Kick-off: walking robot dinosaur, infrared controlled

Our client, a consumer toy brand, wants a two-legged robot dinosaur with wings and horns for children of eight and up. They sell it and we make it under contract, 50,000 a year.

What it does: it walks forward, leans its body up and down, swings head and tail, circles its head and bites. It makes sounds, and reacts to touch on its tail and in its mouth, to noise and to things in its way.

Targets:
- Walking speed at least 50 mm/s on hard indoor floors.
- Carton space inside: 900 x 250 x 300 mm. The parent may plug something in after unpacking, without tools.
- Mass with cells: 1.7 kg at most.
- With the power off it stays on its feet, also on a 5° slope.
- A child will grab it while it moves. A 20 N push or pull at a foot or at the snout must break nothing, and a blocked motion must not strip a drive.
- Play comes in bursts of about ten minutes, indoors and dry.

Given interfaces:
- The brand's existing infrared handset, 38 kHz.
- Ordinary AA cells, up to 14.5 mm in diameter and 50.5 mm long, with a 6 V supply.

Safety: EN 71 and EN 62115. The cells may be reached only with a tool, and the fasteners must not come loose in a child's hand.

Cost: 30 US dollars ex works for the robot, without handset and cells. The client's shelf price leaves no room above that, so count every motor and every different drive part.

Processes and suppliers are open. Bring a layout with torque figures for each driven motion, and say plainly what still has to be tested.

---

**What the walk asks for**

The brief lists seven motions: two hips, lean, tail, neck, head circle and jaw. At 1.7 kg the toy weighs 16.7 N. It must cover 50 mm/s, stand without power, and take 20 N from a child's hand.

**Shuffle instead of stepping**

A lifted foot needs the centre of mass over the other one. The innermost toes stand 32 mm from the middle, so 350 g of head, neck and tail (an estimate) would have to move 1.7 x 32 / 0.35 = 155 mm sideways. A 20° swing moves them well under 100 mm. Drives that roll the hips would do it, but the price does not carry them.

So the feet slide. The more upright leg is the longer, so the toy tips onto that foot's inner toes, which take roughly three quarters of the weight; head and tail swing over it to help. The two inner toes of each foot carry rubber pads that grip, and the three outer toes carry hard ABS gliders. With legs of 122 mm and 15° either way, a step gains 2 x 122 x sin 15° = 63 mm. Three moves of 0.35 s make 60 mm/s.

**Seven motions from five motors**

Each hip has its own drive. A third turns a shaft through both hollow hip hubs. Its cranks and the links inside the legs keep the soles level, and pitch the body by ±10°. A fourth swings the tail, and a slanting steel bar takes the same swing to the neck, so that both go to one side. The fifth turns a rod with a 7° bend, which carries the head round a cone in a gimbal. A cam on that rod opens the jaw by a lever and a cable.

Separate motors for neck and jaw would make seven gearboxes. The cost target rules them out. The price is a jaw that opens only where the cam's lobe comes round, with the head low and to the left.

**One gearbox, five times**

The cost target also asks for a single gearbox, in which only the output hub comes in two forms. A 260-size motor drives four spur stages, 3.2 x 4.11 x 3.6 x 4.11 = 195 to 1. At 65 % efficiency, 1.75 mN m at the motor gives 0.22 N m for continuous work, at 5,500 / 195 = 28 rpm, or 170°/s. When three motors stall together each still gives 4.5 mN m, or 0.57 N m.

Head and tail swing against about 0.28 N m of springs at their stops, and the lean works against about 0.3 of springs and nose weight at its ends. Circling the head takes 2.2 N x 0.11 m x sin 7° = 0.03 N m, and the jaw adds an estimated 0.1 at most. The hip needs about as much as the lean. At 15° its springs pull back with 0.26 N m, and the sliding foot drags with 3.9 N x 0.25 x 0.122 m = 0.12. The floor's push under a foot 32 mm ahead returns 0.12. With the leg's own weight about 0.3 N m remains. That is above the continuous figure for a moment and well under stall; the mean over a stroke is an estimated 0.18.

A worm drive would hold still without current, but at 35 % efficiency it stalls at 0.31 N m, which leaves no margin.

The gears are moulded in acetal and nylon by turns, and the three double ones run on 1.5 mm steel pins. The wheels widen toward the output, and the last mesh is module 0.8 where the others are 0.5. A slip clutch in the output gear protects them. It should let go at about 0.85 N m, above the 0.72 that one motor gives at its 1 A limit and below the estimated 1.0 that the teeth bear.

**Standing with dead cells**

Spur gears can be driven backwards, so springs hold the pose. Two springs in each thigh pull between the leg and the level crank, with about 1.0 N m per radian a leg. The body's weight tips the pair with 15.4 N x 0.122 m = 1.88 N m per radian, against 2.0. A 5° slope adds 0.16 N m, which the drag of two gearboxes, at least 0.12 N m each, should hold.

The body is nose-heavy by about 0.22 N m. One lean spring lifts with 0.33 and the other pulls against it with 0.11.

**A child's hand on foot and snout**

A peg on the torso runs in an arc slot of the thigh and stops the leg at ±18°. A 20 N pull at the ankle puts 20 x 122 / 27.8 = 88 N on it, under 10 MPa in an 8 mm peg.

At the snout, 20 N becomes 20 x 201 / 93 = 43 N on the front of the bent rod. Over 121 mm that is 5.2 N m, up to 780 MPa in a hexagon of 4 mm across flats. Mild steel would stay bent, so this rod is C45, hardened and tempered like a spring to a yield point above 1,000 MPa. Lugs in the collar help where the gimbal reaches them.

The coupling bar sees 0.85 / 0.013 = 65 N when the clutch slips. With 2.5 x 5 mm of steel over 166 mm it buckles at about 490 N.

**Shells and tools**

At 50,000 a year injection moulding pays for nearly everything that shows or carries a gear. Torso, skull, legs, arms and tail are half shells, parted so that bosses, sockets and bearings pull straight from the core. ABS takes the shells and frame. Hands and tail tip are TPE, and crest, wings and teeth PVC.

The swing crank is die-cast zinc, and so are the leg links, because they carry the levelling force. The bar is stamped, and pivot pins and studs are cold headed. Shafts are sawn from drawn hexagon bar, which drives the hubs without keys.

The wings plug into the torso. Fitted, they span about 345 mm, too much for the carton; without them the feet set the width at about 200 mm.

**Power and wiring**

Three stalled motors draw 2.5 A. Through four worn cells of about 0.2 ohm each that costs 2 V, enough to reset a controller on the same string. So eight cells form two strings of 6 V, one for the motors and one for the logic, and one push switch cuts both. They weigh 184 g and lie low in the belly. The screws of their cover stay in it.

The main board sits on the frame top. A 3 mm harness runs beside the neck rods to a head board with two infrared receivers, and twin leads pass beside the tail pivots. A hollow potentiometer on each output tells where the joint stands.

**Building and opening it**

The gearboxes are built and set to mid-travel first. Three go into the frame, and the swing gearbox hangs under the frame top. Frame, tail and neck are laid in the left torso half, and the right half closes over them. Legs go on from outside, with their springs and cranks, then feet, cells and wings. Hubs with one cut corner let the legs go on in one way only. Reaching a gearbox means taking off legs and torso half; only the cells are made for the user to reach.

**Check against the brief**

- Speed: 60 mm/s by geometry without slip; to be tested on real floors.
- Carton: met without wings, about 795 x 200 x 265 mm in 900 x 250 x 300.
- Mass: 1.57 kg estimated; to be weighed.
- Standing on 5°: to be tested. At the estimated 1.57 kg the springs beat the weight by only 6 %; at 1.7 kg they would not, and gearbox drag alone would hold the toy, so the hip springs must be made stiffer before release.
- 20 N at foot and snout: peg, rod and leg link hold by calculation; the whole load path is to be tested. A pull at the sole also puts 20 x 56 / 13 = 86 N on the leg link, and up to 230 N with the leg forward and the nose up. That slender part, 3 x 5.4 mm over 122 mm, would buckle at about 75 N in glass-filled nylon, even when dry. In zinc it bears over 600 N, for 23 g more on the pair. The crank's 4 mm acetal pin would bend at about 66 MPa under 230 N, its yield point, and must become steel. A pull at the tail tip has a much longer lever on its stop ribs, so I would try that first. Sideways at the snout, 20 x 225 / 27 = 167 N meets such a rib, 3 x 6 mm of ABS: 7 mm from the root that is over 100 MPa, where ABS yields near 40. The ribs must be thicker and braced.
- Blocked drives: to be tested. The clutch depends on friction, and too much grease could make it slip below the motor's peak, too little let it hold past what the teeth bear; both limits have to be worked out.
- Ten-minute bursts: the hip's mean torque is below its continuous figure; heating is to be tested.
- AA cells and 6 V: met. Each string gives 4 x 1.5 = 6 V; the bay is 59 mm wide for 4 x 14.5 = 58, with 57.6 mm between contact plates for 50.5 and the spring.
- Handset, sound, touch and obstacle sensing: the hardware is there; range and response are to be tested.
- Cells behind a tool, screws captive: met by two M3 screws, whose 5.4 mm washers cannot pass the 3.2 mm holes. That the other fasteners stay tight is to be tested. EN 71 and EN 62115: to be tested.
- 30 dollars: not costed; quotes for parts, tools and assembly must be added up before release. One gearbox design and the missing two motors serve it; 69 different moulded shapes and three die-cast ones work against it.

One weakness stays: gearbox drag keeps head and tail from returning fully when the current stops. The controller can park them after each move, but not once the switch has cut its supply. For that the switch would have to signal the controller, which then cuts the supply itself.

design.py (build123d, millimetres) builds the pieces and their assembly, and ends with product, the parts list, where each made piece names the folder of its shop programs. Its other words: bodies: what moves as one, the first standing still; joins: how the copies of a body hold; joints: a tree, each at 0 in the pose drawn; stops: copies that meet at the end of a range; loops: pins that close a linkage; couples: gears, screws, belts and cables; followers: pushed along until they touch; springs: their two ends; cables: drawn only; order: each copy with the way it comes from, and how far; show: about six seconds of the product at work; yearly: how many are made in a year; spec: the ratings, loads, sizes and flows of such a product; drives: what moves each axis; balances: it walks, flies, swims or balances. Part 1 of 4:

FILE: design.py
"""An infrared-controlled biped toy dinosaur: five geared motors in moulded shells."""

import math
from bisect import bisect
from functools import cache
from itertools import accumulate

from build123d import *


# ---------------------------------------------------------------- axes
HIP_Z, LEG_LENGTH, LEG_Y = 178, 122, 51  # hip axis, hip to ankle, seam of the leg shells
STRIDE, HIP_SWING, SHIFT_SWING = 4, 18, 10
LINK_PIN = (13, -14)  # from ankle and hip to the pins of the leg link
FOOT_Y = 44
TAIL_X, TAIL_Z, NECK_X, NECK_Z, SWING = -80, 212, 88, 204, 20  # upright pivots of tail and neck
TAIL_BEND, TAIL_CURL = 7, 1.5  # play of each tail joint, and how the tail lies
GIMBAL_X, NECK_CONE = 112, 7  # the neck circles on this cone
JAW_X, JAW_Z, HEAD_DIP, JAW_OPEN = 228, 188, 16, 20
SHOULDER, ARM_Y, ARM_SWING, ARM_POSE = (83, 164), 46, (-20, 50), {-1: 0, 1: -9}

# ---------------------------------------------------------------- mouldings and screws
WALL, THIN, PLAY, TIGHT = 2.4, 1.8, 0.2, 0.05
SHUT_OFF = 3  # lean of the edges of openings
SKIRT = 1  # a lofted body runs so far past its parting
BIG = dict(d=2.9, pilot=2.3, clear=3.2, well=6.2, post=6.0, boss=9.0, floor=2.5)  # tapping screw 2.9
SMALL = dict(d=2.2, pilot=1.7, clear=2.5, well=4.8, post=5.0, boss=7.4, floor=1.6)  # tapping screw 2.2
HEX, HUB_FLOOR = 4, 1.6  # across the flats of all drive shafts; the floor of a hub that is screwed to a shaft's end
END_THREAD = dict(d=2, depth=3.5, drill=1.6, drill_depth=5, clear=2.2)  # M2 in the end of a shaft
GLUE = 0.06  # play of a glued seat


# ---------------------------------------------------------------- plain solids with draft
def tan(angle):
    return math.tan(math.radians(angle))


def polar(radius, angle, centre=(0, 0)):
    return centre[0] + radius * math.cos(math.radians(angle)), centre[1] + radius * math.sin(math.radians(angle))


def turned(point, angle):
    return polar(math.hypot(*point), math.degrees(math.atan2(point[1], point[0])) + angle)


def rod(d, start, end, draft=0.0):
    """Round, d across at its start, narrowing toward its end by the draft."""
    way = Vector(end) - Vector(start)
    plane = Plane(start, z_dir=way)
    return Solid.make_cone(d / 2, d / 2 - way.length * tan(draft), way.length, plane) if draft else Solid.make_cylinder(d / 2, way.length, plane)


def peg(d, at, z0, z1, draft=0.6):
    return rod(d, (*at, z0), (*at, z1), draft)


def ball(radius, at):
    return Solid.make_sphere(radius, Plane(at), angle1=-90, angle2=90)


def slab(x0, x1, y0, y1, z0, z1):
    return Solid.make_box(x1 - x0, y1 - y0, z1 - z0, Plane((x0, y0, z0)))


def rect(x0, x1, y0, y1, radius=0):
    return [(x0, y0, radius), (x1, y0, radius), (x1, y1, radius), (x0, y1, radius)]


def hexagon(flats, at=(0, 0)):
    return [polar(flats / math.sqrt(3), 60 * k, at) for k in range(6)]


def keyed(flats, angle=0):
    """A hexagon with one corner cut, so that it fits one way only."""
    first, *rest = hexagon(flats)
    side = (first[0] - flats / 2) * tan(60)
    return [turned(p, angle) for p in ((flats / 2, -side), (flats / 2, side), *rest)]


def lead_in(d, at, z, way, size=0.3):
    """The chamfer at the mouth of a hole of d that runs from z up (1) or down (-1)."""
    return peg(d + 2 * size + 0.2, at, z - 0.1 * way, z + (size + 0.1) * way, 45)


def nose(d, at, z, way, size=0.3):
    """What a chamfer takes from the end at z of a shaft of d that points up (1) or down (-1)."""
    return spun([(d / 2 - size - 0.1, z + 0.1 * way), (d / 2 + 1, z + 0.1 * way), (d / 2 + 1, z - (size + 1) * way)], Plane((*at, 0)))


def mirrored(points):
    """An outline that is symmetric about the x axis, from its upper side."""
    return [*points, *((p[0], -p[1], *p[2:]) for p in reversed(points) if p[1])]


def outline(points, z=0.0, inset=0.0):
    """A closed wire through corners (x, y) or (x, y, radius)."""
    spots = [Vector(p[0], p[1], z) for p in points]
    hand = math.copysign(1, sum(a.X * b.Y - b.X * a.Y for a, b in zip(spots, spots[1:] + spots[:1])))
    corners = []
    for k, spot in enumerate(spots):
        a, b = (spot - spots[k - 1]).normalized(), (spots[(k + 1) % len(spots)] - spot).normalized()
        spot += Vector(-a.Y - b.Y, a.X + b.X) * (hand * inset / (1 + a.dot(b)))
        radius = points[k][2] if len(points[k]) > 2 else 0
        radius = radius and max(radius - inset * hand * math.copysign(1, a.cross(b).Z), 0.1)
        half = math.acos(a.dot(b)) / 2
        corners.append((spot - a * radius * math.tan(half), spot + (b - a).normalized() * radius * (1 / math.cos(half) - 1), spot + b * radius * math.tan(half), radius))
    edges = []
    for this, following in zip(corners, corners[1:] + corners[:1]):
        edges += ([Edge.make_three_point_arc(*this[:3])] if this[3] else []) + [Edge.make_line(this[2], following[0])]
    return Wire(edges)


def prism(points, z0, z1, draft=0.0, at=Plane.XY):
    """The outline at z0, carried to z1 and narrowing by the draft."""
    if not draft:
        return at.location * Solid.extrude(Face(outline(points, z0)), (0, 0, z1 - z0))
    return at.location * Solid.make_loft([outline(points, z0), outline(points, z1, abs(z1 - z0) * tan(draft))], ruled=True)


def across(points, reach=100):
    """A side profile (x, z), carried across y."""
    return prism(points, -reach, reach, at=Plane.XZ)


def spun(points, at=Plane.XY, angle=360):
    """A profile (radius, z) turned about z."""
    return at.location * Solid.revolve(Face(Plane.XZ.location * outline(points)), angle, Axis.Z)


def stroke(start, end, w0, w1=None):
    """The outline of a strip from start to end."""
    way = math.degrees(math.atan2(end[1] - start[1], end[0] - start[0]))
    return [polar(w / 2, way + side, spot) for spot, w, side in ((start, w0, 90), (start, w0, -90), (end, w1 or w0, -90), (end, w1 or w0, 90))]


def arc_slot(radius, first, last, width, z0, z1, centre=(0, 0)):
    ends = [peg(width, polar(radius, angle, centre), z0, z1, 0) for angle in (first, last)]
    return spun(rect(radius - width / 2 + 0.02, radius + width / 2 - 0.02, z0, z1), Plane((*centre, 0), x_dir=(*polar(1, first), 0)), last - first).fuse(*ends)


def below(z=0, reach=400):
    return slab(-reach, reach, -reach, reach, z - 100, z)


def flipped(shape, plane=Plane.XY):
    """The piece for the other side."""
    with BuildPart() as other:
        add(shape.mirror(plane))
    return other.part


def shell(skin, *rooms):
    """A moulding: its outer body less the room inside and beyond its parting."""
    with BuildPart() as moulding:
        add(skin)
        for room in rooms:
            add(room, mode=Mode.SUBTRACT)
    return moulding.part


# ---------------------------------------------------------------- sculpted bodies
def arch(x, y0, y1, top, n0, n1, base, apex, slope, full):
    """The section across X at x: y0 to y1 wide at its base, highest at the share apex of its width; n0, n1."""
    y, high, fine = y0 + (y1 - y0) * apex, top - base, []
    for k in range(401):
        cos, power = math.cos(k * math.pi / 400), n1 if k < 200 else n0
        rise = math.sin(k * math.pi / 400) ** (2 / power) if 0 < k < 400 else 0
        half = y1 - y if k < 200 else y - y0
        fine.append((x, y + (half - min(slope * high, 0.6 * half) * rise) * math.copysign(abs(cos) ** (2 / power), cos), base + high * rise))
    run = [0, *accumulate(math.dist(a, b) for a, b in zip(fine, fine[1:]))]
    spots = [(bisect(run, s := run[-1] * k / 14) - 1, s) for k in range(1, 14)]
    points = [fine[0], *(tuple(a + (b - a) * (s - run[i]) / (run[i + 1] - run[i]) for a, b in zip(fine[i], fine[i + 1])) for i, s in spots), fine[-1]]
    flat = min(high / (run[-1] / 14), 1)
    ways = [Vector(0, -slope - (1 - flat), way * flat).normalized() * (run[-1] / 14) for way in (1, -1)]
    curve = Edge.make_spline([Vector(p) for p in points], ways, parameters=list(range(15)), scale=False)
    return Wire([curve, curve.mirror(Plane.XY) if full else Edge.make_line(points[-1], points[0])])


def closing(row, depth):
    """Rows that close an end, round in plan, over that depth."""
    x, y0, y1, top, n0, n1, base = row
    y = (y0 + y1) / 2
    return [(x + depth * (1 - math.sqrt(1 - f * f)), y + (y0 - y) * f, y + (y1 - y) * f, base + (top - base) * (1 - 1.3 * (1 - f) ** 4), n0, n1, base) for f in (0.12, 0.2, 0.3, 0.4, 0.5, 0.6, 0.7, 0.8, 0.87, 0.93, 0.97, 0.99, 1)]


def even(rows, count=0):
    """Rows at even steps, on curves that pass through the given ones and never overshoot them."""
    steps = [math.hypot(b[0] - a[0], max(abs(v - u) for u, v in zip(a[1:4], b[1:4]))) for a, b in zip(rows, rows[1:])]
    rates = [[(v - u) / h for u, v in zip(a, b)] for a, b, h in zip(rows, rows[1:], steps)]
    slopes = [rates[0], *([2 * p * q / (p + q) if p * q > 0 else 0 for p, q in zip(a, b)] for a, b in zip(rates, rates[1:])), rates[-1]]
    out, count = [], count or min(2 * len(rows) - 2, 24)
    for i in range(count):
        s, k = i * sum(steps) / (count - 1), 0
        while k < len(steps) - 1 and s > steps[k]:
            s, k = s - steps[k], k + 1
        t, h = s / steps[k], steps[k]
        out.append(tuple((1 + 2 * t) * (1 - t) ** 2 * a + t * (1 - t) ** 2 * h * p + t * t * (3 - 2 * t) * b + t * t * (t - 1) * h * q for a, b, p, q in zip(rows[k], rows[k + 1], slopes[k], slopes[k + 1])))
    return out


def body(rows, wall=0.0, start=0, end=0, apex=0.5, full=False, ribs=0, at=Plane.XY):
    """A smooth half body along X through rows (x, y0, y1, top, n0, n1, base); with wall, the room inside it. start, end: the depths of round ends; ribs: how many would fill its whole length, though both ends stay smooth."""
    rows = [(*r[:6], 0 if full else (r[6] if len(r) > 6 else 0) - SKIRT - 0.5 * bool(wall)) for r in rows]
    if wall:
        near = [(rows[max(k - 1, 0)], rows[min(k + 1, len(rows) - 1)]) for k in range(len(rows))]
        rows = [(r[0], *(r[i] + sign * wall * math.hypot(1, (b[i] - a[i]) / (b[0] - a[0])) for i, sign in ((1, 1), (2, -1), (3, -1))), *r[4:]) for r, (a, b) in zip(rows, near)]
    for way, depth in ((1, start), (-1, end)):
        first, *rest = rows[::way]
        first = (first[0] + way * (wall if depth else -0.5 * bool(wall)), *first[1:])
        rows = ((closing(first, way * (depth - wall)) if depth else [first]) + rest)[::way]
    rows = even(rows, 2 * ribs + 1 if ribs else 0)
    if ribs:
        rows = [raised([r], *[-0.55 * (k % 2) * (4 < k < 2 * ribs - 6)] * 3)[0] for k, r in enumerate(rows)]
    near = [(rows[max(k - 1, 0)], rows[min(k + 1, len(rows) - 1)]) for k in range(len(rows))]
    steep = [min(math.hypot(1, max(abs(b[1] - a[1]), abs(b[2] - a[2])) / (b[0] - a[0])), 4) for a, b in near]
    return at.location * Solid.make_loft([arch(*r, apex, tan(1.5) * s, full) for r, s in zip(rows, steep)])


def raised(rows, y1=0, top=0, y0=0):
    """The same rows, grown at their edges."""
    return [(r[0], r[1] - y0, r[2] + y1, r[3] + top, *r[4:]) for r in rows]


# ---------------------------------------------------------------- features of half shells, which lie on z = 0
def wells(spots, screw, seat=0, reach=50):
    """Recesses for screw heads."""
    return [peg(screw["well"], at, seat + screw["floor"], reach, -0.6) for at in spots]


def bosses(spots, d, seat=0, reach=50):
    return [peg(d, at, seat, reach, -0.6) for at in spots]


def clearances(spots, screw, seat=0):
    return [peg(screw["clear"], at, seat - 0.5, seat + screw["floor"], 0) for at in spots]


def pilot(screw, at, mouth, floor):
    return peg(screw["pilot"] + 0.06, at, mouth, floor)


def tapped(mouth, way):
    """The M2 hole in the end of a shaft."""
    return [rod(END_THREAD[d], mouth, Vector(mouth) + Vector(way) * END_THREAD[depth]) for d, depth in (("d", "depth"), ("drill", "drill_depth"))]


def socket(at, size, z0, angle=0, reach=50, wall=1.5):
    """A pocket for a tab of that size: its block, and its slot."""
    plane, (w, h) = Plane((*at, 0), x_dir=(*polar(1, angle), 0)), (v / 2 + PLAY / 2 for v in size)
    return prism(rect(-w - wall, w + wall, -h - wall, h + wall), z0, reach, -0.6, plane), lambda z1: prism(rect(-w - 0.06, w + 0.06, -h - 0.06, h + 0.06), z0 - 0.1, z1, 0.6, plane)


# ---------------------------------------------------------------- torso: x forward, y up, z outward
TORSO = [(-89, 181, 241, 29, 2, 2), (-78, 153, 242, 34, 2.2, 2.1), (-62, 129, 246, 39, 2.6, 2.2), (-40, 116, 249, 43, 3.5, 2.2), (-5, 112, 254, 44.5, 3.6, 2.2),
         (25, 112, 250, 44.5, 3.6, 2.2), (55, 118, 240, 43, 3.2, 2.2), (78, 131, 237, 39, 2.8, 2.2), (90, 147, 237, 36, 2.4, 2.1), (97, 164, 237, 32, 2.1, 2.1)]
TORSO_APEX, RIDGE = 0.55, 4
TORSO_ENDS = (-86.7, 94.7)
BACK_PANELS = [((-44, 228), (-8, 232), (-8, 265), (-68, 265), (-63, 244)), ((-4, 232), (20, 228), (24, 265), (-3, 265)), ((24, 227), (44, 219), (52, 265), (29, 265)),
               ((48, 218), (78, 214), (83, 232), (83, 265), (57, 265))]  # sunk between the ridges of the back
FLANK_BAND = [((-84, 181), (-81, 164), (-54, 169), (-30, 168), (-30, 173), (-56, 176)), ((30, 165), (30, 152), (55, 146), (69, 139), (73, 152), (55, 161))]  # sunk, behind and before the thigh
TORSO_SCREWS = {(-59, 235): 17, (-74, 168): 17, (-49, 131): 21, (51, 129): 22, (75, 143): 19, (50, 231): 17, (72, 229): 15}  # place: depth of the pilot
TAIL_BALL, COLLAR_BALL = 28.5, 31
TRUNNION, TRUNNION_TIP, FOOTSTEP = 6, 34.5, (48.8, 4, 3.2)  # the lower trunnion ends in a step: its depth, diameter, length
TAIL_TRUNNION_TIP = 32  # above and below the tail root
HIP_BOSS, HIP_PEG, HIP_PEG_D, HIP_PEG_TIP = 14, (-24, 14), 8, 51
PEG_R, PEG_ANGLE = math.hypot(*HIP_PEG), math.degrees(math.atan2(*HIP_PEG[::-1]))
STUDS = {"Hip stud": (4, 19, 7.5, 1.2, 8), "Bar stud": (3, 7.5, 5.5, 1, 2.5)}  # hold springs: diameter, length, head across and high, knurl
STUD_HEAD = HIP_PEG_TIP + 10  # under the head of the hip stud
TORSO_PILOTS, PILOT_RISE = [(-59, 235), (72, 229)], 2  # beside the bearings of tail and neck, two posts rise into the bosses of the other half
SWING_STOPS = [(TAIL_X + 7.4, TAIL_X + 10.4, TAIL_Z, 24), (NECK_X - 18.4, NECK_X - 15.4, NECK_Z, 26)]  # ribs that the rims of tail root and collar meet: from x, to x, height, tip
SHOULDER_SEAT, SHOULDER_PEG, SHOULDER_IN, ARM_STOP = 39.7, 8, 28, (8.5, 250, 290, 3)  # the stop is a curved lug: radius, first and last angle, width
SHOULDER_END = SHOULDER_IN - 1.6  # of the arm's peg: its screw squeezes a rubber washer from 2 to 1.6
WING_ROOT, WING_TAB = (68, 43, 196), (14, 3, 9)
COVER_X, COVER_Y, COVER_Z = 42, 29.5, 128
FRAME_TABS, FRAME_ROOF = (-10, 10), 157
POWER_AT, POWER_WAY, POWER_BODY, POWER_CAP = (-64, 144), 212, (12, 8), 8  # the switch on the rear of the belly


def power_plane():
    return Plane((*POWER_AT, 0), x_dir=(*polar(1, POWER_WAY), 0))


@cache
def torso_outside():
    return body(raised(TORSO, RIDGE, 0.5), apex=TORSO_APEX - 0.015)


@cache
def torso_inside():
    return body(TORSO, WALL, apex=TORSO_APEX)


@cache
def torso_blank():
    """The outside that both halves share."""
    (x, out, y), (radius, first, last, d), half_w, half_h = WING_ROOT, ARM_STOP, WING_TAB[0] / 2 + 0.15, WING_TAB[1] / 2 + 0.02
    with BuildPart() as panels:
        for panel in BACK_PANELS:
            add(prism([(*corner, 2) for corner in panel], -3, 48, -2))
        add([prism([(*corner, 1.5) for corner in panel], 14, 48, -2) for panel in FLANK_BAND])
        add(body(TORSO, apex=TORSO_APEX), mode=Mode.SUBTRACT)
    with BuildPart() as skin:
        add(torso_outside())
        add(panels.part, mode=Mode.SUBTRACT)
        add(ball(TAIL_BALL + 3, (TAIL_X, TAIL_Z, 0)))
        add(peg(24.4, SHOULDER, -1, SHOULDER_SEAT, 1.2))
        add([peg(34, SHOULDER, SHOULDER_SEAT, 50, -30), peg(SHOULDER_PEG + PLAY, SHOULDER, SHOULDER_SEAT, SHOULDER_IN)], mode=Mode.SUBTRACT)
        add(arc_slot(radius, first + ARM_SWING[0], last + ARM_SWING[1], d + 0.2, SHOULDER_SEAT - 2.5, SHOULDER_SEAT, SHOULDER), mode=Mode.SUBTRACT)
        add(prism(rect(x - 17, x + 15, y - 7, y + 9, 7.5), 35, out - 0.7, 15))  # seat of the wing
        add(prism(rect(x - half_w, x + half_w, y - half_h, y + half_h), out + 1, out - 10, 0.6), mode=Mode.SUBTRACT)
        add(peg(HIP_PEG_D + 0.4, (HIP_PEG[0], HIP_Z + HIP_PEG[1]), 40, HIP_PEG_TIP))  # stops the leg
        add(peg(STUDS["Hip stud"][0] - TIGHT, (HIP_PEG[0], HIP_Z + HIP_PEG[1]), HIP_PEG_TIP, STUD_HEAD - STUDS["Hip stud"][1], 0), mode=Mode.SUBTRACT)
    return skin.part


@cache
def torso_skin(left):
    with BuildPart() as skin:
        add(torso_blank())
        if left:
            add([wells([at], BIG, PILOT_RISE * (at in TORSO_PILOTS))[0] for at in TORSO_SCREWS], mode=Mode.SUBTRACT)
        else:
            add([peg(BIG["post"] + 1, at, -PILOT_RISE - 1, 0.5, 0) for at in TORSO_PILOTS])
    return skin.part


@cache
def torso_room(left):
    rear, front = TORSO_ENDS
    sockets = [socket((x, FRAME_ROOF + 1), (10, 1.8), 35) for x in FRAME_TABS]
    wing, (tab_w, tab_h, tab_in) = WING_ROOT[::2], WING_TAB
    step, step_d, step_l = FOOTSTEP
    size, deep = POWER_BODY
    with BuildPart() as room:
        add(torso_inside())
        add([ball(TAIL_BALL + 0.6, (TAIL_X, TAIL_Z, 0)), ball(COLLAR_BALL + 0.6, (NECK_X, NECK_Z, 0)), peg(20, SHOULDER, -1, SHOULDER_SEAT - 4.2, 1.2)])
        add(bosses(TORSO_SCREWS, BIG["boss" if left else "post"], -0.5), mode=Mode.SUBTRACT)
        add([block for block, _ in sockets], mode=Mode.SUBTRACT)  # carry the frame
        add(bosses([(0, HIP_Z)], HIP_BOSS + 5, 39) + bosses([(HIP_PEG[0], HIP_Z + HIP_PEG[1])], HIP_PEG_D + 4, 39.6), mode=Mode.SUBTRACT)
        add(bosses([SHOULDER], SHOULDER_PEG + 4, SHOULDER_IN), mode=Mode.SUBTRACT)
        add(socket(wing, (tab_w, tab_h), WING_ROOT[1] - tab_in + 1)[0], mode=Mode.SUBTRACT)
        add(prism(rect(NECK_X - 6, NECK_X + 12, NECK_Z - step - 2.6, NECK_Z - step - PLAY), -0.5, 40, -0.6), mode=Mode.SUBTRACT)  # bears the neck
        add(prism(rect(rear - 3, TAIL_X + 7, TAIL_Z - TAIL_TRUNNION_TIP, TAIL_Z - TAIL_BALL - PLAY - 0.1), -0.5, 40, -0.6), mode=Mode.SUBTRACT)  # bears the tail
        add(rod(TRUNNION + 2 * PLAY, (TAIL_X, TAIL_Z - TAIL_TRUNNION_TIP - 1, 0), (TAIL_X, TAIL_Z + TAIL_TRUNNION_TIP + 0.3, 0)))
        add(prism(rect(-deep - 1.8, 20, -size / 2 - 1.8, size / 2 + 1.8), -0.5, 40, -0.6, power_plane()) - prism(rect(-deep + 0.6, 21, 1 - size / 2, size / 2 - 1), -1, 41, 0.6, power_plane()), mode=Mode.SUBTRACT)
        add(prism(rect(-deep - 0.2, 0.2, -size / 2 - 0.2, size / 2 + 0.2), -1, size / 2 + 0.1, 0.6, power_plane()))
        add(prism(rect(-deep - 3, -deep + 2, -4.5, 4.5), -1, 4.5, 0.6, power_plane()))
        add(power_plane().location * rod(POWER_CAP + 0.6, (0, 0, 0), (14, 0, 0)))
        add([slot(depth) for (_, slot), depth in zip(sockets, (39, 39.6))])  # the front one has room for the frame's gate
        add([rod(d + 2 * PLAY, (NECK_X, NECK_Z - low, 0), (NECK_X, NECK_Z + TRUNNION_TIP + 0.3, 0)) for d, low in ((TRUNNION, step + PLAY), (step_d, step + step_l + 0.4))])
        add([peg(HIP_BOSS + 2 * PLAY + 0.2, (0, HIP_Z), 38, 46), lead_in(HIP_BOSS + 2 * PLAY + 0.2, (0, HIP_Z), 39, 1, 0.5)])
        add([prism(rect(x0, x1, z - 3, z + 3), tip, 44, -0.6) for x0, x1, z, tip in SWING_STOPS], mode=Mode.SUBTRACT)
        add(prism(rect(-COVER_X - 0.4, COVER_X + 0.4, 100, COVER_Z + 2), -1, COVER_Y + 0.4, SHUT_OFF))  # opening for the cells
        add([prism(rect(rear - 40, rear, 160, 260), -1, 40, SHUT_OFF), prism(rect(front, front + 40, 140, 260), -1, 40, SHUT_OFF)])
        add(below())
        if left:
            add([clearances([at], BIG, PILOT_RISE * (at in TORSO_PILOTS))[0] for at in TORSO_SCREWS])
            add([peg(BIG["post"] + 0.16, at, -0.5, PILOT_RISE) for at in TORSO_PILOTS])
        else:
            add([peg(BIG["post"] + 0.01, at, 0.3, -PILOT_RISE) - nose(BIG["post"], at, -PILOT_RISE, -1, 0.5) for at in TORSO_PILOTS], mode=Mode.SUBTRACT)
            add([pilot(BIG, at, -1 - PILOT_RISE * (at in TORSO_PILOTS), depth) for at, depth in TORSO_SCREWS.items()])
    return room.part


def make_torso_right():
    return shell(torso_skin(False), torso_room(False))


def make_torso_left():
    return flipped(shell(torso_skin(True), torso_room(True)))


# battery cover: x forward, z down from its rim
COVER_SCREWS, INSERT = [(-36.7, 0), (36.7, 0)], (4, 5)  # places of the M3 screws; diameter and length of their brass inserts
COVER_SEAT, RETAINER = 5.3, (5.4, 0.4)  # a washer on each screw rides so far in the cover, and keeps the screw in it; its diameter and thickness
CELL_D, CELL_L, CELL_PITCH = 14.3, 50.3, 14.6
CELL_X = [(k - 1.5) * CELL_PITCH for k in range(4)]
CELL_Z = [FRAME_ROOF - 1.5 * CELL_PITCH, FRAME_ROOF - 0.5 * CELL_PITCH]


def belly(wall):
    rows = [(x, -half, half, deep, 2.3, 2.3) for x, half, deep in ((-44, 32, 10.5), (-25, 36, 14.5), (-5, 37.5, 16), (25, 37.5, 16), (44, 35, 13))]
    return body(rows, wall)


@cache
def battery_cover_skin():
    with BuildPart() as skin:
        add(belly(0))
        add(wells(COVER_SCREWS, BIG, COVER_SEAT), mode=Mode.SUBTRACT)
    return skin.part


@cache
def battery_cover_room():
    corner = COVER_X - COVER_Y * tan(SHUT_OFF)
    with BuildPart() as room:
        add(belly(WALL - 0.2))
        add(bosses(COVER_SCREWS, BIG["boss"], -0.5), mode=Mode.SUBTRACT)
        add([prism(rect(-30, 30, y - 0.7, y + 0.7), 0.4, 18, -0.6) for y in (-14, 14)], mode=Mode.SUBTRACT)  # keep the cells in
        add(clearances(COVER_SCREWS, BIG, COVER_SEAT) + [peg(RETAINER[0] + 0.45, at, -0.5, COVER_SEAT) for at in COVER_SCREWS])
        add(slab(-60, 60, -60, 60, -1, 20) - prism(mirrored([(COVER_X, 0), (corner, COVER_Y, 1.5), (-corner, COVER_Y, 1.5), (-COVER_X, 0)]), -1, 20, 0.6))
        add(below())
    return room.part


def make_battery_cover():
    return shell(battery_cover_skin(), battery_cover_room())


# ---------------------------------------------------------------- legs: x forward, y up from the hip, z outward from the seam
DOWN = Plane((0, 0, 0), x_dir=(0, -1, 0), z_dir=(0, 0, 1))
LEG = [(-55, -51, 55, 27, 4.5), (12, -50, 54, 28, 4.5), (28, -41, 50, 26, 5), (43, -25, 45, 22, 7), (62, -17, 39, 16, 13.5), (85, -21, 35, 13, 24), (100, -27, 35, 12, 25), (114, -28, 36, 11, 25)]  # down, rear, front, outer and inner height
LEG_END, THIGH_R = 112, 55
BAND_CENTRE, BAND = (0, -32), [(52, 34), (56, 21), (61, 14.5), (95, 9), (95, 34)]  # the stepped band round the top of the thigh
BAND_PATCHES = [(22, 40), (50, 73), (84, 107), (118, 140), (152, 172)]
THIGH_PANEL = [(-16, 0, 14), (2, 20, 9), (51, 7, 2), (42, -40, 40), (32, -92, 0.6), (14, -45, 40), (-12, -20, 14)]
SHIN_PANEL = [(-34, -41), (-3, -39, 5), (1, -56, 25), (-6, -82, 10), (-19, -89, 3), (-34, -70)]
HEEL, KNEE_CAP = (-26, -102), (29, -104)
HIP_POSTS, HIP_POST, HIP_POST_TOP = [polar(41, PEG_ANGLE + way * 66) for way in (-1, 1)], 4.4, 4  # hold the springs, and a rib of the outer shell keeps each hook on
THIGH_SCREWS = [polar(30, PEG_ANGLE + way * 78) for way in (-1, 1)]
LEG_SCREWS = {THIGH_SCREWS[0]: 3, THIGH_SCREWS[1]: 3, (34, -13): 2.5, (1, -71): 14, HEEL: 14, KNEE_CAP: 14}  # place: depth of the pilot
SCREW_SEAT = {THIGH_SCREWS[0]: 5, THIGH_SCREWS[1]: 5, (34, -13): 5}  # these posts rise past the seam
ANKLE, ANKLE_PIN, LINK_PIN_D, EAR_R = (0, -LEG_LENGTH), 4, 3, 17
CHEEK = {True: 6, False: 21.5}  # outer and inner face of the ankle, from the seam
SPIGOT, SPIGOT_KEY, SPIGOT_IN, CRANK_HUB = 7.5, 120, 12.5, 9.7  # hexagon of the hip hub, its cut corner, how far the leg's boss reaches in, the bearing of the shift crank


def leg_rows(outer):
    return [(x, rear, front, out, 2.7, 2.2) if outer else (x, rear, front, inner, 4, 4) for x, rear, front, out, inner in LEG]


def leg_body(outer, wall=0.0):
    return body(leg_rows(outer), wall, start=THIGH_R, apex=0.45, at=DOWN)


def band(sunk=0.0, wider=0.0):
    return spun([(r - wider, z - sunk) for r, z in BAND[:3]] + [(BAND[3][0], BAND[3][1] - sunk), BAND[4]], Plane((*BAND_CENTRE, 0)), 180)


def ankle_cheek(z0, z1):
    return prism([(-10, -LEG_LENGTH + 14), (-10, -LEG_LENGTH - 10, 9.9), (10, -LEG_LENGTH - 10, 9.9), (10, -LEG_LENGTH + 14)], z0, z1, 1)


@cache
def leg_skin(outer):
    cheek = CHEEK[outer]
    with BuildPart() as skin:
        add(leg_body(outer))
        add(spun([(0, -1), (11, -1), (10.5, 9 if outer else 19, 4), (0, 9.5 if outer else 19.5)], Plane((*HEEL, 0))))
        add(spun([(0, -1), (7.8, -1), (7.4, 9 if outer else 19, 3), (0, 9.5 if outer else 19.5)], Plane((*KNEE_CAP, 0))))
        if outer:
            add(band(), mode=Mode.SUBTRACT)
            for first, last in BAND_PATCHES:
                add(prism([(*polar(r, a, (2, 0)), 1) for r, a in ((34, first + 3), (47, first), (47, last), (34, last - 3))], 0, 30, -1) & band(0.6), mode=Mode.SUBTRACT)
            add([prism(panel, 4, 32) - leg_body(outer, 0.5) for panel in (THIGH_PANEL, SHIN_PANEL)], mode=Mode.SUBTRACT)
            add([wells([at], SMALL, SCREW_SEAT.get(at, 0))[0] for at in LEG_SCREWS], mode=Mode.SUBTRACT)
        else:
            add(peg(HIP_BOSS + 0.1, (0, 0), 2, SPIGOT_IN) - nose(HIP_BOSS - 0.12, (0, 0), SPIGOT_IN, 1, 0.5))
            add([prism(keyed(SPIGOT, SPIGOT_KEY), SPIGOT_IN, 0, 0.6), lead_in(SPIGOT, (0, 0), SPIGOT_IN, -1, 0.8)], mode=Mode.SUBTRACT)
            add(spun([(0, 15), (11, 15), (10, 27, 2.5), (0, 28.5)], Plane((2, -92, 0))))  # round boss on the inside of the shin
            add([peg(7, at, -seat - 1, 0.5, 0) for at, seat in (SCREW_SEAT | dict.fromkeys(HIP_POSTS, HIP_POST_TOP)).items()])
        add(peg(2 * EAR_R + 3, ANKLE, cheek, 40, -3), mode=Mode.SUBTRACT)
        add(ankle_cheek(-1, cheek))
    return skin.part


@cache
def leg_room(outer):
    cheek = CHEEK[outer]
    with BuildPart() as room:
        add(leg_body(outer, 2.2 if outer else 2))
        add([peg(17, HEEL, -1.5, 7 if outer else 17, 2), peg(10.8, KNEE_CAP, -1.5, 7 if outer else 17, 2)])
        if outer:
            add(band(2.4, 2), mode=Mode.SUBTRACT)
        else:
            add(peg(16.4, (2, -92), 10, 26, 4))
        add(prism(rect(-60, 60, -160, -LEG_END), -1.5, 40, 0.6))
        add(prism(rect(-9.9, 9.9, -140, -105), -1.5, cheek - 2.2, 0.6))
        add(peg(2 * EAR_R + 7, ANKLE, cheek - 2.2, 41, -3) - prism(rect(-60, 60, -160, -LEG_END), -1.5, 42, 0.6), mode=Mode.SUBTRACT)
        add(ankle_cheek(cheek - 2.2, 42), mode=Mode.SUBTRACT)
        add(bosses([ANKLE], 8.6, -0.5) + bosses([(0, 0)] * (not outer), CRANK_HUB + 4, -0.5), mode=Mode.SUBTRACT)
        add([bosses([at], SMALL["boss"], SCREW_SEAT.get(at, -0.5))[0] for at in LEG_SCREWS] if outer else bosses(LEG_SCREWS, SMALL["post"], -0.5), mode=Mode.SUBTRACT)
        add(below())
        add(peg(ANKLE_PIN + 2 * PLAY + 0.15, ANKLE, -1, cheek))
        if outer:
            add([clearances([at], SMALL, SCREW_SEAT.get(at, 0))[0] for at in LEG_SCREWS])
            add([prism(stroke(polar(-3, PEG_ANGLE, at), polar(3, PEG_ANGLE, at), 1.2), HIP_POST_TOP + 0.3, 30, -0.6) for at in HIP_POSTS], mode=Mode.SUBTRACT)
        else:
            add([peg(SMALL["post"], at, -seat, 0.4) for at, seat in SCREW_SEAT.items()], mode=Mode.SUBTRACT)
            add([pilot(SMALL, at, -SCREW_SEAT.get(at, 0) - 1, depth) for at, depth in LEG_SCREWS.items()])
            add(bosses(HIP_POSTS, HIP_POST, -HIP_POST_TOP), mode=Mode.SUBTRACT)
            add([peg(1.8, at, -HIP_POST_TOP - 1, 1.2) for at in HIP_POSTS])
            add(arc_slot(PEG_R, PEG_ANGLE - HIP_SWING, PEG_ANGLE + HIP_SWING, HIP_PEG_D + 0.55, 0, 4.6))
            add([peg(CRANK_HUB + 0.02, (0, 0), -0.5, 2.4), lead_in(CRANK_HUB, (0, 0), 0, 1)])
    return room.part


@cache
def make_leg_outer_right():
    return shell(leg_skin(True), leg_room(True))


def make_leg_outer_left():
    return flipped(make_leg_outer_right())


@cache
def make_leg_inner_left():
    return shell(leg_skin(False), leg_room(False))


def make_leg_inner_right():
    return flipped(make_leg_inner_left())


# foot: on the floor under its ankle, the outer toes toward -y
ANKLE_Z = HIP_Z - LEG_LENGTH * math.cos(math.radians(STRIDE))
FOOT_HUB, HUB_R = (6, -1), 24
TOES = [(-72, 12), (-44, -46), (12, -50), (75, -44), (88, 11)]
INNER_TOES, OUTER_TOES = TOES[::4], TOES[1:4]
TOE_ROWS = [(0, 10, 42, 27), (0.35, 7, 35, 22), (0.7, 6, 27.5, 14.5), (1, 5.3, 17.3, 11)]  # share of its length, half width, top, underside
TOE_TIP, TOE_PARTING, TOE_SOLE, PAD_STEM = 6, 11, 3.5, 6.4
TENDON = ((0.1, 40.2), (0.6, 30.5))  # a rib on each toe, from its root to a knuckle: share of the length, height
CAP_RING = [(8.8, 0), (9, 1.4), (11.5, 1.4), (13, -0.7), (14, -0.7)]  # round the ankle cap: radius, height over its seat
OUTER_EAR, INNER_EAR = FOOT_Y - LEG_Y - CHEEK[True] - 0.3, FOOT_Y - LEG_Y + CHEEK[False] + 0.3
EAR_WALL, CAP_STEM, PLUG_STEM = 4, 8, 6
OUTER_FACE = FOOT_Y - OUTER_EAR + EAR_WALL + 0.3
FOOT_LINK = (LINK_PIN[0], ANKLE_Z + LINK_PIN[1])
LINK_SIDE = (-0.5, 2.5)  # the link's faces, from the seam of the leg


def toe_plane(toe):
    return Plane((*FOOT_HUB, 0), x_dir=(toe[0] - FOOT_HUB[0], toe[1] - FOOT_HUB[1], 0))


def toe_body(toe, wall=0.0):
    span = math.dist(toe, FOOT_HUB) - HUB_R - 2 * bool(wall)
    rows = [(HUB_R + share * span, -half, half, top, 2.2, 2.2, under - 4) for share, half, top, under in TOE_ROWS]
    return body([(11, -8, 8, 39, 2.2, 2.2, 22), *rows], wall, at=toe_plane(toe))


def tendon(toe):
    (x0, z0), (x1, z1) = ((HUB_R + share * (math.dist(toe, FOOT_HUB) - HUB_R), top) for share, top in TENDON)
    rib, knuckle = across([(x0, z0 - 5), (x1, z1 - 5), (x1, z1), (x0, z0)], 1.4), spun([(0, z1 - 6), (3.1, z1 - 6), (2.8, z1 + 0.4, 2.4), (0, z1 + 0.4)], Plane((x1, 0, 0)))
    return [toe_plane(toe).location * solid for solid in (rib, knuckle)]


def instep(lift=0.0):
    """The arch under the foot."""
    levels = []
    for share, _, _, under in reversed(TOE_ROWS):
        spots = [toe_plane(toe).from_local_coords((HUB_R + share * (math.dist(toe, FOOT_HUB) - HUB_R - 8), side, 0)) for toe in TOES for side in (-7, 7)]
        levels.append(outline([(p.X, p.Y) for p in spots] + [(FOOT_HUB[0], HUB_R + 8 * share)], under + lift - (share == 1)))
    return Solid.make_loft(levels, ruled=True)


def ear(face, way, link):
    """An upright cheek of the ankle, with draft on both faces."""
    side = [(-EAR_R - 1, 34), (-EAR_R, ANKLE_Z + EAR_R, EAR_R - 0.5), (EAR_R, ANKLE_Z + EAR_R, EAR_R - 0.5), (EAR_R + 1, ANKLE_Z - 8), (EAR_R + 3 + 3 * link, 34)]
    faces = [(face - way * 0.15, 33), (face + way * (EAR_WALL + 0.5), 33), (face + way * (EAR_WALL - 0.2), 76), (face + way * 0.3, 76)]
    return across(side) & prism(faces, -50, 50, at=Plane.YZ)


@cache
def foot_skin():
    webs = []
    for toe, following in zip(TOES, TOES[1:]):
        a, b = (toe_plane(t).from_local_coords((HUB_R + 0.55 * (math.dist(t, FOOT_HUB) - HUB_R), 0, 0)) for t in (toe, following))
        notch = ((a + b) / 2 - Vector(*FOOT_HUB)).normalized() * (HUB_R + 5) + Vector(*FOOT_HUB)
        webs += [(a.X, a.Y), (notch.X, notch.Y, 9)]
    hub = [(-21, -21, 14), (31, -21, 14), (31, 21, 14), (-21, 21, 6)]
    with BuildPart() as skin:
        add(Solid.make_loft([outline(hub, z, inset) for z, inset in ((20, -1.5), (36, 0.5), (41, 3))], ruled=True))
        add(instep(2.2) & prism([*webs, (b.X, b.Y), FOOT_HUB], 10, 40, 1))
        for toe in TOES:
            add([toe_body(toe), *tendon(toe)])
            add(spun([(0, 1), (TOE_TIP + 0.2, 1), (TOE_TIP - 0.1, 18.2, 5.6), (0, 18.2)], Plane((*toe, 0))))
        add([ear(OUTER_EAR, -1, True), ear(INNER_EAR, 1, False), rod(2 * CAP_RING[3][0] + 0.8, (0, OUTER_EAR - 2, ANKLE_Z), (0, FOOT_Y - OUTER_FACE - 2, ANKLE_Z))])
        add(prism(rect(-CAP_RING[3][0], CAP_RING[3][0], FOOT_Y - OUTER_FACE - 1.7, OUTER_EAR - 2), 36, ANKLE_Z, 0.6))  # blends the ring into the foot
        face = FOOT_Y - LEG_Y - LINK_SIDE[0] + 0.3
        add(prism(rect(FOOT_LINK[0] - 4.5, FOOT_LINK[0] + 4.5, face, face + 3.2), 39, FOOT_LINK[1] + 3.8, 1))
    return skin.part


@cache
def foot_room():
    with BuildPart() as room:
        add(instep())
        add([prism([*rect(-17.5, 27.5, -17.5, 17.5, 11)[:3], (-17.5, 17.5, 4)], 20, 38.6, 5), prism(rect(-24, 34, -24, 24, 4), TOE_PARTING, 20.3, 1)])
        for toe in TOES:
            add(toe_body(toe, 2.2) - peg(2 * TOE_TIP, toe, 5, 40, -0.6))
        add(prism(rect(FOOT_LINK[0] - 7, FOOT_LINK[0] + 8, OUTER_EAR + 0.1, FOOT_Y - LEG_Y - LINK_SIDE[0] + 0.2), 37, 43.5, 1))  # window for the link
        add(below(TOE_PARTING))
        for toe in TOES:
            add(spun([(0, TOE_SOLE), (TOE_TIP - 0.3, TOE_SOLE, 1.5), (TOE_TIP - 0.02, TOE_PARTING), (0, TOE_PARTING)], Plane((*toe, 0))), mode=Mode.SUBTRACT)
            add(spun([(0, 0), (PAD_STEM / 2, 0), (PAD_STEM / 2 - 0.17, 16.4, 1.5), (0, 16.4)], Plane((*toe, 0))))
    return room.part


def foot_holes():
    """Bores for the two pins: from outside, with the ring round the cap, and from inside."""
    x, z = FOOT_LINK
    steps = [rod(d, (x, -40, z), (x, y, z)) for d, y in ((8.2, FOOT_Y - OUTER_FACE - 0.2), (PLUG_STEM - TIGHT, OUTER_EAR + 0.5), (LINK_PIN_D - TIGHT, -2.5))]
    bore = (CAP_STEM - TIGHT) / 2
    ring = spun([(0, -5.3), (bore, -5.3), (bore, 0), *CAP_RING, (CAP_RING[-1][0], 22), (0, 22)], Plane((0, FOOT_Y - OUTER_FACE, ANKLE_Z), z_dir=(0, -1, 0)))
    return [ring, steps[0].fuse(*steps[1:])], [rod(ANKLE_PIN - TIGHT, (0, 40, ANKLE_Z), (0, INNER_EAR - 1, ANKLE_Z))]


@cache
def make_foot_right():
    return shell(foot_skin(), foot_room(), *sum(foot_holes(), []))


def make_foot_left():
    return flipped(make_foot_right(), Plane.XZ)


def toe_plug(stem):
    with BuildPart() as plug:
        add(spun([(0, 0), (4.6, 0, 3), (4.7, TOE_SOLE), (stem / 2, TOE_SOLE), (stem / 2 - 0.06, 9), (1.5, 9), (1.4, 3), (0, 3)]))
    return plug.part


def make_toe_pad():
    """Rubber, squeezed into the two inner toes. The more upright leg is the longer: the toy tips onto its inner toes, which take three quarters of the weight and grip."""
    return toe_plug(PAD_STEM + 0.4)


def make_toe_glider():
    """Hard, under the three outer toes. The slanted leg is the shorter: it stands on them with a quarter of the weight, and slides."""
    return toe_plug(PAD_STEM - 0.07 - GLUE)


def cap(d, dome, stem, length, bore):
    """A domed cap on a hollow stem; its underside lies on z = 0."""
    draft = length * tan(0.6)
    with BuildPart() as part:
        with BuildSketch(Plane.XZ):
            with BuildLine():
                Polyline((0, 1 + dome), (0, 0), (bore / 2, 0), (bore / 2 + draft, 0.3 - length), (bore / 2 + 0.25, -length), (stem / 2 - 0.25, -length), (stem / 2 - draft, 0.3 - length), (stem / 2 + 0.02, 0), (d / 2, 0), (d / 2 - 0.03, 1))
                TangentArc((0, 1 + dome), (d / 2 - 0.03, 1), tangent=(1, 0))
            make_face()
        revolve(axis=Axis.Z)
    return part.part


def make_ankle_cap():
    return cap(17, 1.2, CAP_STEM, 3.7, ANKLE_PIN - 0.09)


def make_link_cap():
    return cap(7.5, 0.5, PLUG_STEM, 3.7, LINK_PIN_D - 0.09)


# leg link and shift crank, in the plane of the leg
CRANK_SIDE, CRANK_PIN, CRANK_POST, LIP_THICK = (-2.2, 5.1, 7.6, 10.6), 4, 4.4, 1.3  # hub, arms from and to, top of the spring post; diameters; the lip on the post
# The right spring lifts the heavy nose and the lighter left one pulls against it, so the toy stands level without current.
SHIFT_POSTS = {-1: polar(21.5, PEG_ANGLE + 60), 1: polar(21, PEG_ANGLE - 48)}
STOP_FINGER = 4.4  # meets the hip stud: the left one nose up, the right one nose down
HIP_ANCHOR, ANCHOR_WEB = polar(16, PEG_ANGLE), 0.8  # the crank's post for both hip springs, and the share of the arms beside it that its webs reach


def make_leg_link_right():
    """Die-cast zinc: a pull at the sole puts 86 N on it, and it buckles above 600."""
    low, high = LINK_SIDE
    with BuildPart() as link:
        add(prism([(-2.6, 0), (1.2, -42, 40), (1.2, -106, 20), (-2.3, -LEG_LENGTH + 1), (2.3, -LEG_LENGTH - 1), (6.6, -106, 25), (6.6, -42, 40), (2.6, 0)], 0, high - low))
        add([peg(8, (0, 0), 0, high - low, 0), peg(7, (0, -LEG_LENGTH), 0, CHEEK[True] - low, 1)])
        add([peg(CRANK_PIN + PLAY, (0, 0), 0, 3, 0), peg(LINK_PIN_D + PLAY, (0, -LEG_LENGTH), 0, 7, 0)], mode=Mode.SUBTRACT)
    return link.part


def make_leg_link_left():
    return flipped(make_leg_link_right())


def spring_lip(side, z0, z1):
    """It stands out from the post, away from the spring, and keeps the hook on."""
    post = SHIFT_POSTS[side]
    return prism(stroke(post, polar(CRANK_POST / 2 + 1.2, math.degrees(math.atan2(post[1] - HIP_PEG[1], post[0] - HIP_PEG[0])), post), 2.4), z0, z1)

def shift_crank(side):
    """Screwed to the end of the shift shaft, it runs in the leg and keeps that on its spigot."""
    hub, low, high, top = CRANK_SIDE
    post, seat = SHIFT_POSTS[side], high - HUB_FLOOR
    finger = turned((PEG_R, side * (STUDS["Hip stud"][0] + STOP_FINGER) / 2), PEG_ANGLE + side * SHIFT_SWING)
    with BuildPart() as crank:
        for at, d in ((LINK_PIN, 7.2), (post, CRANK_POST), (finger, STOP_FINGER)):
            add([prism(stroke((0, 0), at, CRANK_HUB - 0.6, d - 0.4), high, low, 1), peg(d, at, high, low if at != LINK_PIN else LINK_SIDE[1] + 0.3)])
        add([peg(CRANK_HUB, (0, 0), high, hub), peg(CRANK_PIN, LINK_PIN, low, hub + 0.4, 0) - nose(CRANK_PIN, LINK_PIN, hub + 0.4, -1)])
        add([peg(CRANK_POST, post, high, top, 0), spring_lip(side, top - LIP_THICK, top)])
        add([prism(stroke(root, HIP_ANCHOR, wide, CRANK_POST - 0.4), high, low, 1) for root, wide in (((0, 0), CRANK_HUB - 0.6), ([v * ANCHOR_WEB for v in finger], CRANK_POST - 0.4))])
        add(prism([(0, 0), HIP_ANCHOR, tuple(v * ANCHOR_WEB for v in post)][::-side], high, low, 1))
        add(peg(CRANK_POST + 0.1, HIP_ANCHOR, high, hub + 0.2) - nose(CRANK_POST - 0.1, HIP_ANCHOR, hub + 0.2, -1))  # the wall of the leg keeps the hooks on it
        add(peg(1.6, HIP_ANCHOR, high, low - 0.4, 2), mode=Mode.SUBTRACT)
        add([prism(hexagon(HEX - TIGHT), hub, seat), lead_in(HEX, (0, 0), hub, 1, 0.5), peg(END_THREAD["clear"], (0, 0), seat, high, 0), peg(3, LINK_PIN, high, low - 0.4, 2)], mode=Mode.SUBTRACT)
    return crank.part


def make_shift_crank_right():
    return shift_crank(-1)


def make_shift_crank_left():
    return flipped(shift_crank(1))


# ---------------------------------------------------------------- arms: x forward, y up from the shoulder, z outward
UPPER_ARM = [(-14, -13, 17), (10, -7, 21), (24, -1, 18), (48, -2, 14)]
ELBOW, ELBOW_R, WRIST, WRIST_R, WRIST_GAP, WRIST_POST = (6, -53), 10.5, (40, -32), 7, 2.2, 4
ARM_HIGH = {True: 8, False: 6}
ARM_SCREWS = [ELBOW, (11, -15)]
ARM_PANELS = [[(-5.5, 7.5, 1.5), (9, 10.5, 7), (18.5, -4, 12), (13.8, -38, 1), (10.2, -38, 1), (13.8, -7, 9)], [(-8, -13), (8.5, -17, 1), (6.5, -39, 1), (-8, -39)]]  # sunk in the upper arm
FOREARM_PANEL = [(18.5, -48.5, 2), (33, -38.5, 0.8), (37, -43), (22.5, -55)]
CLAW, CLAW_FAN, CLAW_BOW, HAND_HANG, HAND_SWING = 41, (2.6, 10.5), 11, 32, (-25.5, 187)
CLAW_ROWS = [(0, 2.1, 2.05), (0.2, 3.5, 2.9), (0.45, 3.9, 3), (0.75, 3, 2.5), (1, 0.7, 0.65)]  # share of its length, half width, half height


def arm_body(outer, wall=0.0):
    return body([(*row, ARM_HIGH[outer], 2.6, 2.6) for row in UPPER_ARM], wall, start=14, at=DOWN)


@cache
def arm_skin(outer):
    with BuildPart() as skin:
        add(arm_body(outer))
        add([ball(ELBOW_R, (*ELBOW, -0.5)), rod(16, (*ELBOW, -0.5), (*WRIST, -0.5), 4)])
        add(spun([(0, -1), (WRIST_R + 0.2, -1), (WRIST_R, 8.5, 5.5), (0, 8.5)], Plane((*WRIST, 0))))
        if outer:
            add([prism(panel, 2, 10) - arm_body(outer, 0.4) for panel in ARM_PANELS], mode=Mode.SUBTRACT)
            add(prism(FOREARM_PANEL, 1.5, 10) - rod(15.3, (*ELBOW, -0.5), (*WRIST, -0.5), 4), mode=Mode.SUBTRACT)
            add(peg(WRIST_POST + 1, WRIST, -3, 0, 0))
        else:
            add([peg(SHOULDER_PEG + 0.07, (0, 0), 3, ARM_Y - SHOULDER_END), peg(13, (0, 0), 3, ARM_Y - SHOULDER_SEAT, 2)])  # peg, and the collar that is drawn onto the seat
            add(arc_slot(*ARM_STOP, 2, ARM_HIGH[outer] + 2.5))
            add(pilot(BIG, (0, 0), ARM_Y - SHOULDER_END + 1, 7), mode=Mode.SUBTRACT)
            add(wells(ARM_SCREWS, SMALL), mode=Mode.SUBTRACT)
    return skin.part


@cache
def arm_room(outer):
    with BuildPart() as room:
        add(arm_body(outer, THIN))
        add([ball(ELBOW_R - 2, (*ELBOW, -0.5)), rod(12.2, (*ELBOW, -0.5), (*WRIST, -0.5), 4)])
        add([peg(2 * WRIST_R + 1.4, WRIST, -1.5, WRIST_GAP, 1), peg(9.6, WRIST, 0, 6, 3)])
        add(bosses(ARM_SCREWS, SMALL["post" if outer else "boss"], -0.5), mode=Mode.SUBTRACT)
        add(below())
        if outer:
            add(spun([(0, -2), (WRIST_POST / 2 - 0.02, -2, 0.4), (WRIST_POST / 2 + 0.1, 9), (0, 9)], Plane((*WRIST, 0))), mode=Mode.SUBTRACT)
            add([pilot(SMALL, at, -1, depth) for at, depth in zip(ARM_SCREWS, (8, 6.2))])
        else:
            add(clearances(ARM_SCREWS, SMALL))
            add(peg(4, (0, 0), 0, 5.5, 2))
    return room.part


@cache
def make_arm_outer_right():
    return shell(arm_skin(True), arm_room(True))


def make_arm_outer_left():
    return flipped(make_arm_outer_right())


@cache
def make_arm_inner_left():
    return shell(arm_skin(False), arm_room(False))


def make_arm_inner_right():
    return flipped(make_arm_inner_left())


def claw(side):
    """Three claws bow backward together and spread apart."""
    length = CLAW if side else CLAW - 3
    rings = [Plane((9 + share * (length - 9), side * (CLAW_FAN[0] + CLAW_FAN[1] * share ** 0.7), claw_bow(9 + share * (length - 9))), x_dir=(0, 1, 0), z_dir=(1, 0, 0)).location * Wire([Edge.make_ellipse(wide, high)]) for share, wide, high in CLAW_ROWS]
    return Solid.make_loft(rings)


def claw_bow(x):
    return -CLAW_BOW * (max(x - 13, 0) / (CLAW - 13)) ** 2


def hand_eye():
    """The soft eye is stretched over its post, and stays where it is set."""
    return rod(WRIST_POST - 0.35, (0, -8, 0), (0, 8, 0))


def make_hand():
    """Three claws along x, fanned in y, on an eye at the wrist."""
    with BuildPart() as hand:
        add([rod(13, (0, -3, 0), (0, 3, 0)) & prism(rect(-8, 8, 0.1 - WRIST_GAP, WRIST_GAP - 0.1), 0, side * 8, 1) for side in (-1, 1)])
        add([prism([(3, -1.9), (8, -1.9), (12, -6.2), (12, 6.2), (8, 1.9), (3, 1.9)], 0, side * 2.7, 3) for side in (-1, 1)])
        add([claw(side) for side in (-1, 0, 1)])
        add(hand_eye(), mode=Mode.SUBTRACT)
    return hand.part


# ---------------------------------------------------------------- wings: x forward, y along the span, z square to it
WING_RISE, WING_BARB = 37, (0.7, -7.3, -10.5)  # the tab has two sprung hooks: their height, shoulder and end
WING_SECTION = [(3.5, 3, 4.2, 4), (8, 16, 3.8, 25), (24, 29, 1.8, 0), (62, 59.5, 1.7, 250), (145, 105, 1.7, 0)]  # out, up, thickness, radius
WING_POINTS = [(-47, 66), (-52, 87), (-53, 107), (-45, 129), (-32, 147), (-10, 161)]  # of the trailing edge
WING_EDGE = [(4, 138, 90), (12, 95, 200), (12, 55, 150), (8, 26, 20), (14.5, 14, 9), (12, 1, 4.5)]  # leading edge, from the tip


def wing_under(lift=None):
    """All that lies under the wing's lower face, or under its upper face raised by lift."""
    half, (side, root) = WING_TAB[1] / 2, (-1, 1.2) if lift is None else (1, -0.6)
    tab = [turned(p, -WING_RISE) for p in ((-24, side * (half - 24 * tan(0.6))), (root, side * (half + root * tan(0.6))))]
    curve = [(s, n + side * thick / 2 + (lift or 0), radius) for (s, n), thick, radius in ((turned(row[:2], -WING_RISE), *row[2:]) for row in WING_SECTION)]
    return prism([*tab, *curve, (curve[-1][0], -40), (tab[0][0], -40)], -80, 40, at=Plane.YZ)


def wing_outline():
    half, scallops = WING_TAB[0] / 2 + 0.15, []
    for a, b in zip(WING_POINTS, WING_POINTS[1:]):
        way = math.degrees(math.atan2(b[1] - a[1], b[0] - a[0]))
        scallops += [a, (*polar(3, way - 90, ((a[0] + b[0]) / 2, (a[1] + b[1]) / 2)), 25)]
    barb, shoulder, end = WING_BARB
    hook = [(half, 1), (half, shoulder), (half + barb, shoulder), (half + barb, shoulder - 0.8), (half - 0.3, end), (half - 2.2, end), (half - 2.2, -1.5), (half - 3.2, -1.5), (half - 3.2, end)]
    return [*hook, *((-x, y) for x, y in reversed(hook)), (-12, 1, 4.5), (-15.5, 14, 9), (-9, 26, 14), (-30, 58, 30), *scallops, WING_POINTS[-1], *WING_EDGE]


@cache
def wing_skin():
    spar = [(-9, 22), (-2, 55, 150), (-1, 95, 150), (-9, 135, 50), (-20, 170), (25, 170), (25, 22)]
    knuckles = [(-27, 76), (-31, 92), (-31, 108), (-25, 123), (-15, 136)]
    with BuildPart() as ribs:
        add(prism(spar, -12, 16))
        add([prism(stroke(a, b, 2.2, 1.2), -12, 16) for a, b in zip(knuckles, WING_POINTS)])  # fingers
        add([prism(stroke(a, b, 1.6), -12, 16) for a, b in zip([(-7, 28), *knuckles], [*knuckles, (-6, 140)])])
        add([prism(stroke((-4, 32), b, 2, 1.2), -12, 16) for b in ((-21, 100), (-12, 118))])
        add([peg(3.6, at, -12, 16, 0) for at in knuckles])
        add(wing_under(1.2), mode=Mode.INTERSECT)
    with BuildPart() as skin:
        add(wing_under(0))
        add(ribs.part)
        add(prism(wing_outline(), -12, 16, 0.7), mode=Mode.INTERSECT)
    return skin.part


@cache
def make_wing_left():
    return shell(wing_skin(), wing_under())


def make_wing_right():
    return flipped(make_wing_left(), Plane.XZ)


# ---------------------------------------------------------------- gearbox, used five times: output on z, the motor behind z = 0
MESHES, FINE, COARSE = [(32, 10), (37, 9), (36, 10), (37, 9)], 0.5, 0.8  # wheel and pinion from the output to the motor, 195 to 1 in all; the first mesh is coarse
CENTRES = [(FINE if k else COARSE) * sum(mesh) / 2 for k, mesh in enumerate(MESHES)]
GEAR_WAYS = (0, 28, -29, -116)  # from each axle toward the next
AXLES = list(accumulate(zip(CENTRES, GEAR_WAYS), lambda at, step: polar(*step, at), initial=(0, 0)))
MOTOR_AT = AXLES[4]
GEAR_LEVELS = (10, 5.6, 3.7, 2.2, 1.9)  # underside of the output gear, the three double gears and the pinion
GEAR_TOPS, WHEEL_FACES, PINION_L = (14.8, 15, 9.7, 7.4), {1: 4, 2: 1.6, 3: 1.2}, 4.5  # the wheels widen as the torque grows
CASE_R, CASE_END, CASE_WALL, CASE_RIM, CASE_H = 16.5, 48.3, 1.6, 15.4, 17
CASE_SCREWS = [(-12.3, -12.3), (19, -13.3), (13, 13), (40.5, 13.3)]
CASE = [(-CASE_R, -CASE_R, 4.2), (CASE_END, -CASE_R, 8), (CASE_END, CASE_R, 8), (-CASE_R, CASE_R, 16.4)]
HUB_D, HUB_BORE, GEAR_PIN, GEAR_PIN_L, GEAR_PIN_FLOORS = 9, 5, 1.5, 16, (1, 1, 0)  # the pin with the lowest boss goes through the floor, and stops on the motor's cup
MOTOR_D, MOTOR_FLATS, MOTOR_L, MOTOR_TABS, MOTOR_BOSS, MOTOR_SHAFT, MOTOR_CUP = 24.2, 18.3, 27, 2.5, 6.15, 2, 9  # 260-size can
MOTOR_HOLES = (-6.15, 6.15)  # M2, in its face
SENSOR_D, SENSOR_H, SENSOR_PEGS = 18, 3.2, [(-7.3, 0), (7.3, 0)]
# Slip clutch: the output gear turns on a crown of the hub. Two pawls on a sprung ring pass through the crown into notches of the gear, and take 20 N to lift.
# It slips at 0.85 N m: the motor gives 0.7 at most, and the teeth bear 1.0.
CROWN_R, CROWN_Z, CLUTCH_R, PAWL, PAWL_LIFT, PAWL_FLANK, NOTCHES = (7.2, 8.7), (9.9, 10.7, 14), (5.5, 6.5), 2, 0.5, 38, 16


def can(grown, z0, z1, draft=0.0, at=(0, 0)):
    half = MOTOR_FLATS / 2 + grown
    return peg(MOTOR_D + 2 * grown, at, z0, z1, draft) & prism(rect(at[0] - 20, at[0] + 20, at[1] - half, at[1] + half), z0, z1, draft)


def teeth(count, module, z0, z1, shift):
    """An involute spur gear of 20 degrees, with a tooth on +x."""
    pitch = module * count / 2
    base, tip, root = pitch * math.cos(math.radians(20)), pitch + module * (0.95 + shift), pitch - module * (1.25 - shift)
    involute = lambda r: math.degrees(math.tan(a := math.acos(min(base / r, 1))) - a)
    half = lambda r: math.degrees(module * (math.pi / 2 + 2 * shift * tan(20) - 0.12) / (2 * pitch)) + involute(pitch) - involute(r)
    foot, edges = max(base, root), []
    for k in range(count):
        spot = lambda r, side, step=0: (*polar(r, (k + step) * 360 / count + side * half(r)), z0)
        edges += [Edge.make_three_point_arc(*(spot(r, side) for r in (foot, (foot + tip) / 2, tip))) for side in (-1, 1)]
        edges += [Edge.make_line(spot(tip, -1), spot(tip, 1)), Edge.make_line(spot(root, 1), spot(root, -1, 1))]
        edges += [Edge.make_line(spot(root, side), spot(foot, side)) for side in (-1, 1) if foot > root]
    return Solid.extrude(Face(Wire.combine(edges)[0]), (0, 0, z1 - z0))


def countersinks():
    """For the motor's screws, ISO 10642 M2."""
    return [spun([(0, 0), (1.1, 0), (1.1, CASE_WALL - 1.15), (2.25, CASE_WALL), (0, CASE_WALL)], Plane((MOTOR_AT[0] + x, MOTOR_AT[1], 0))) for x in MOTOR_HOLES]
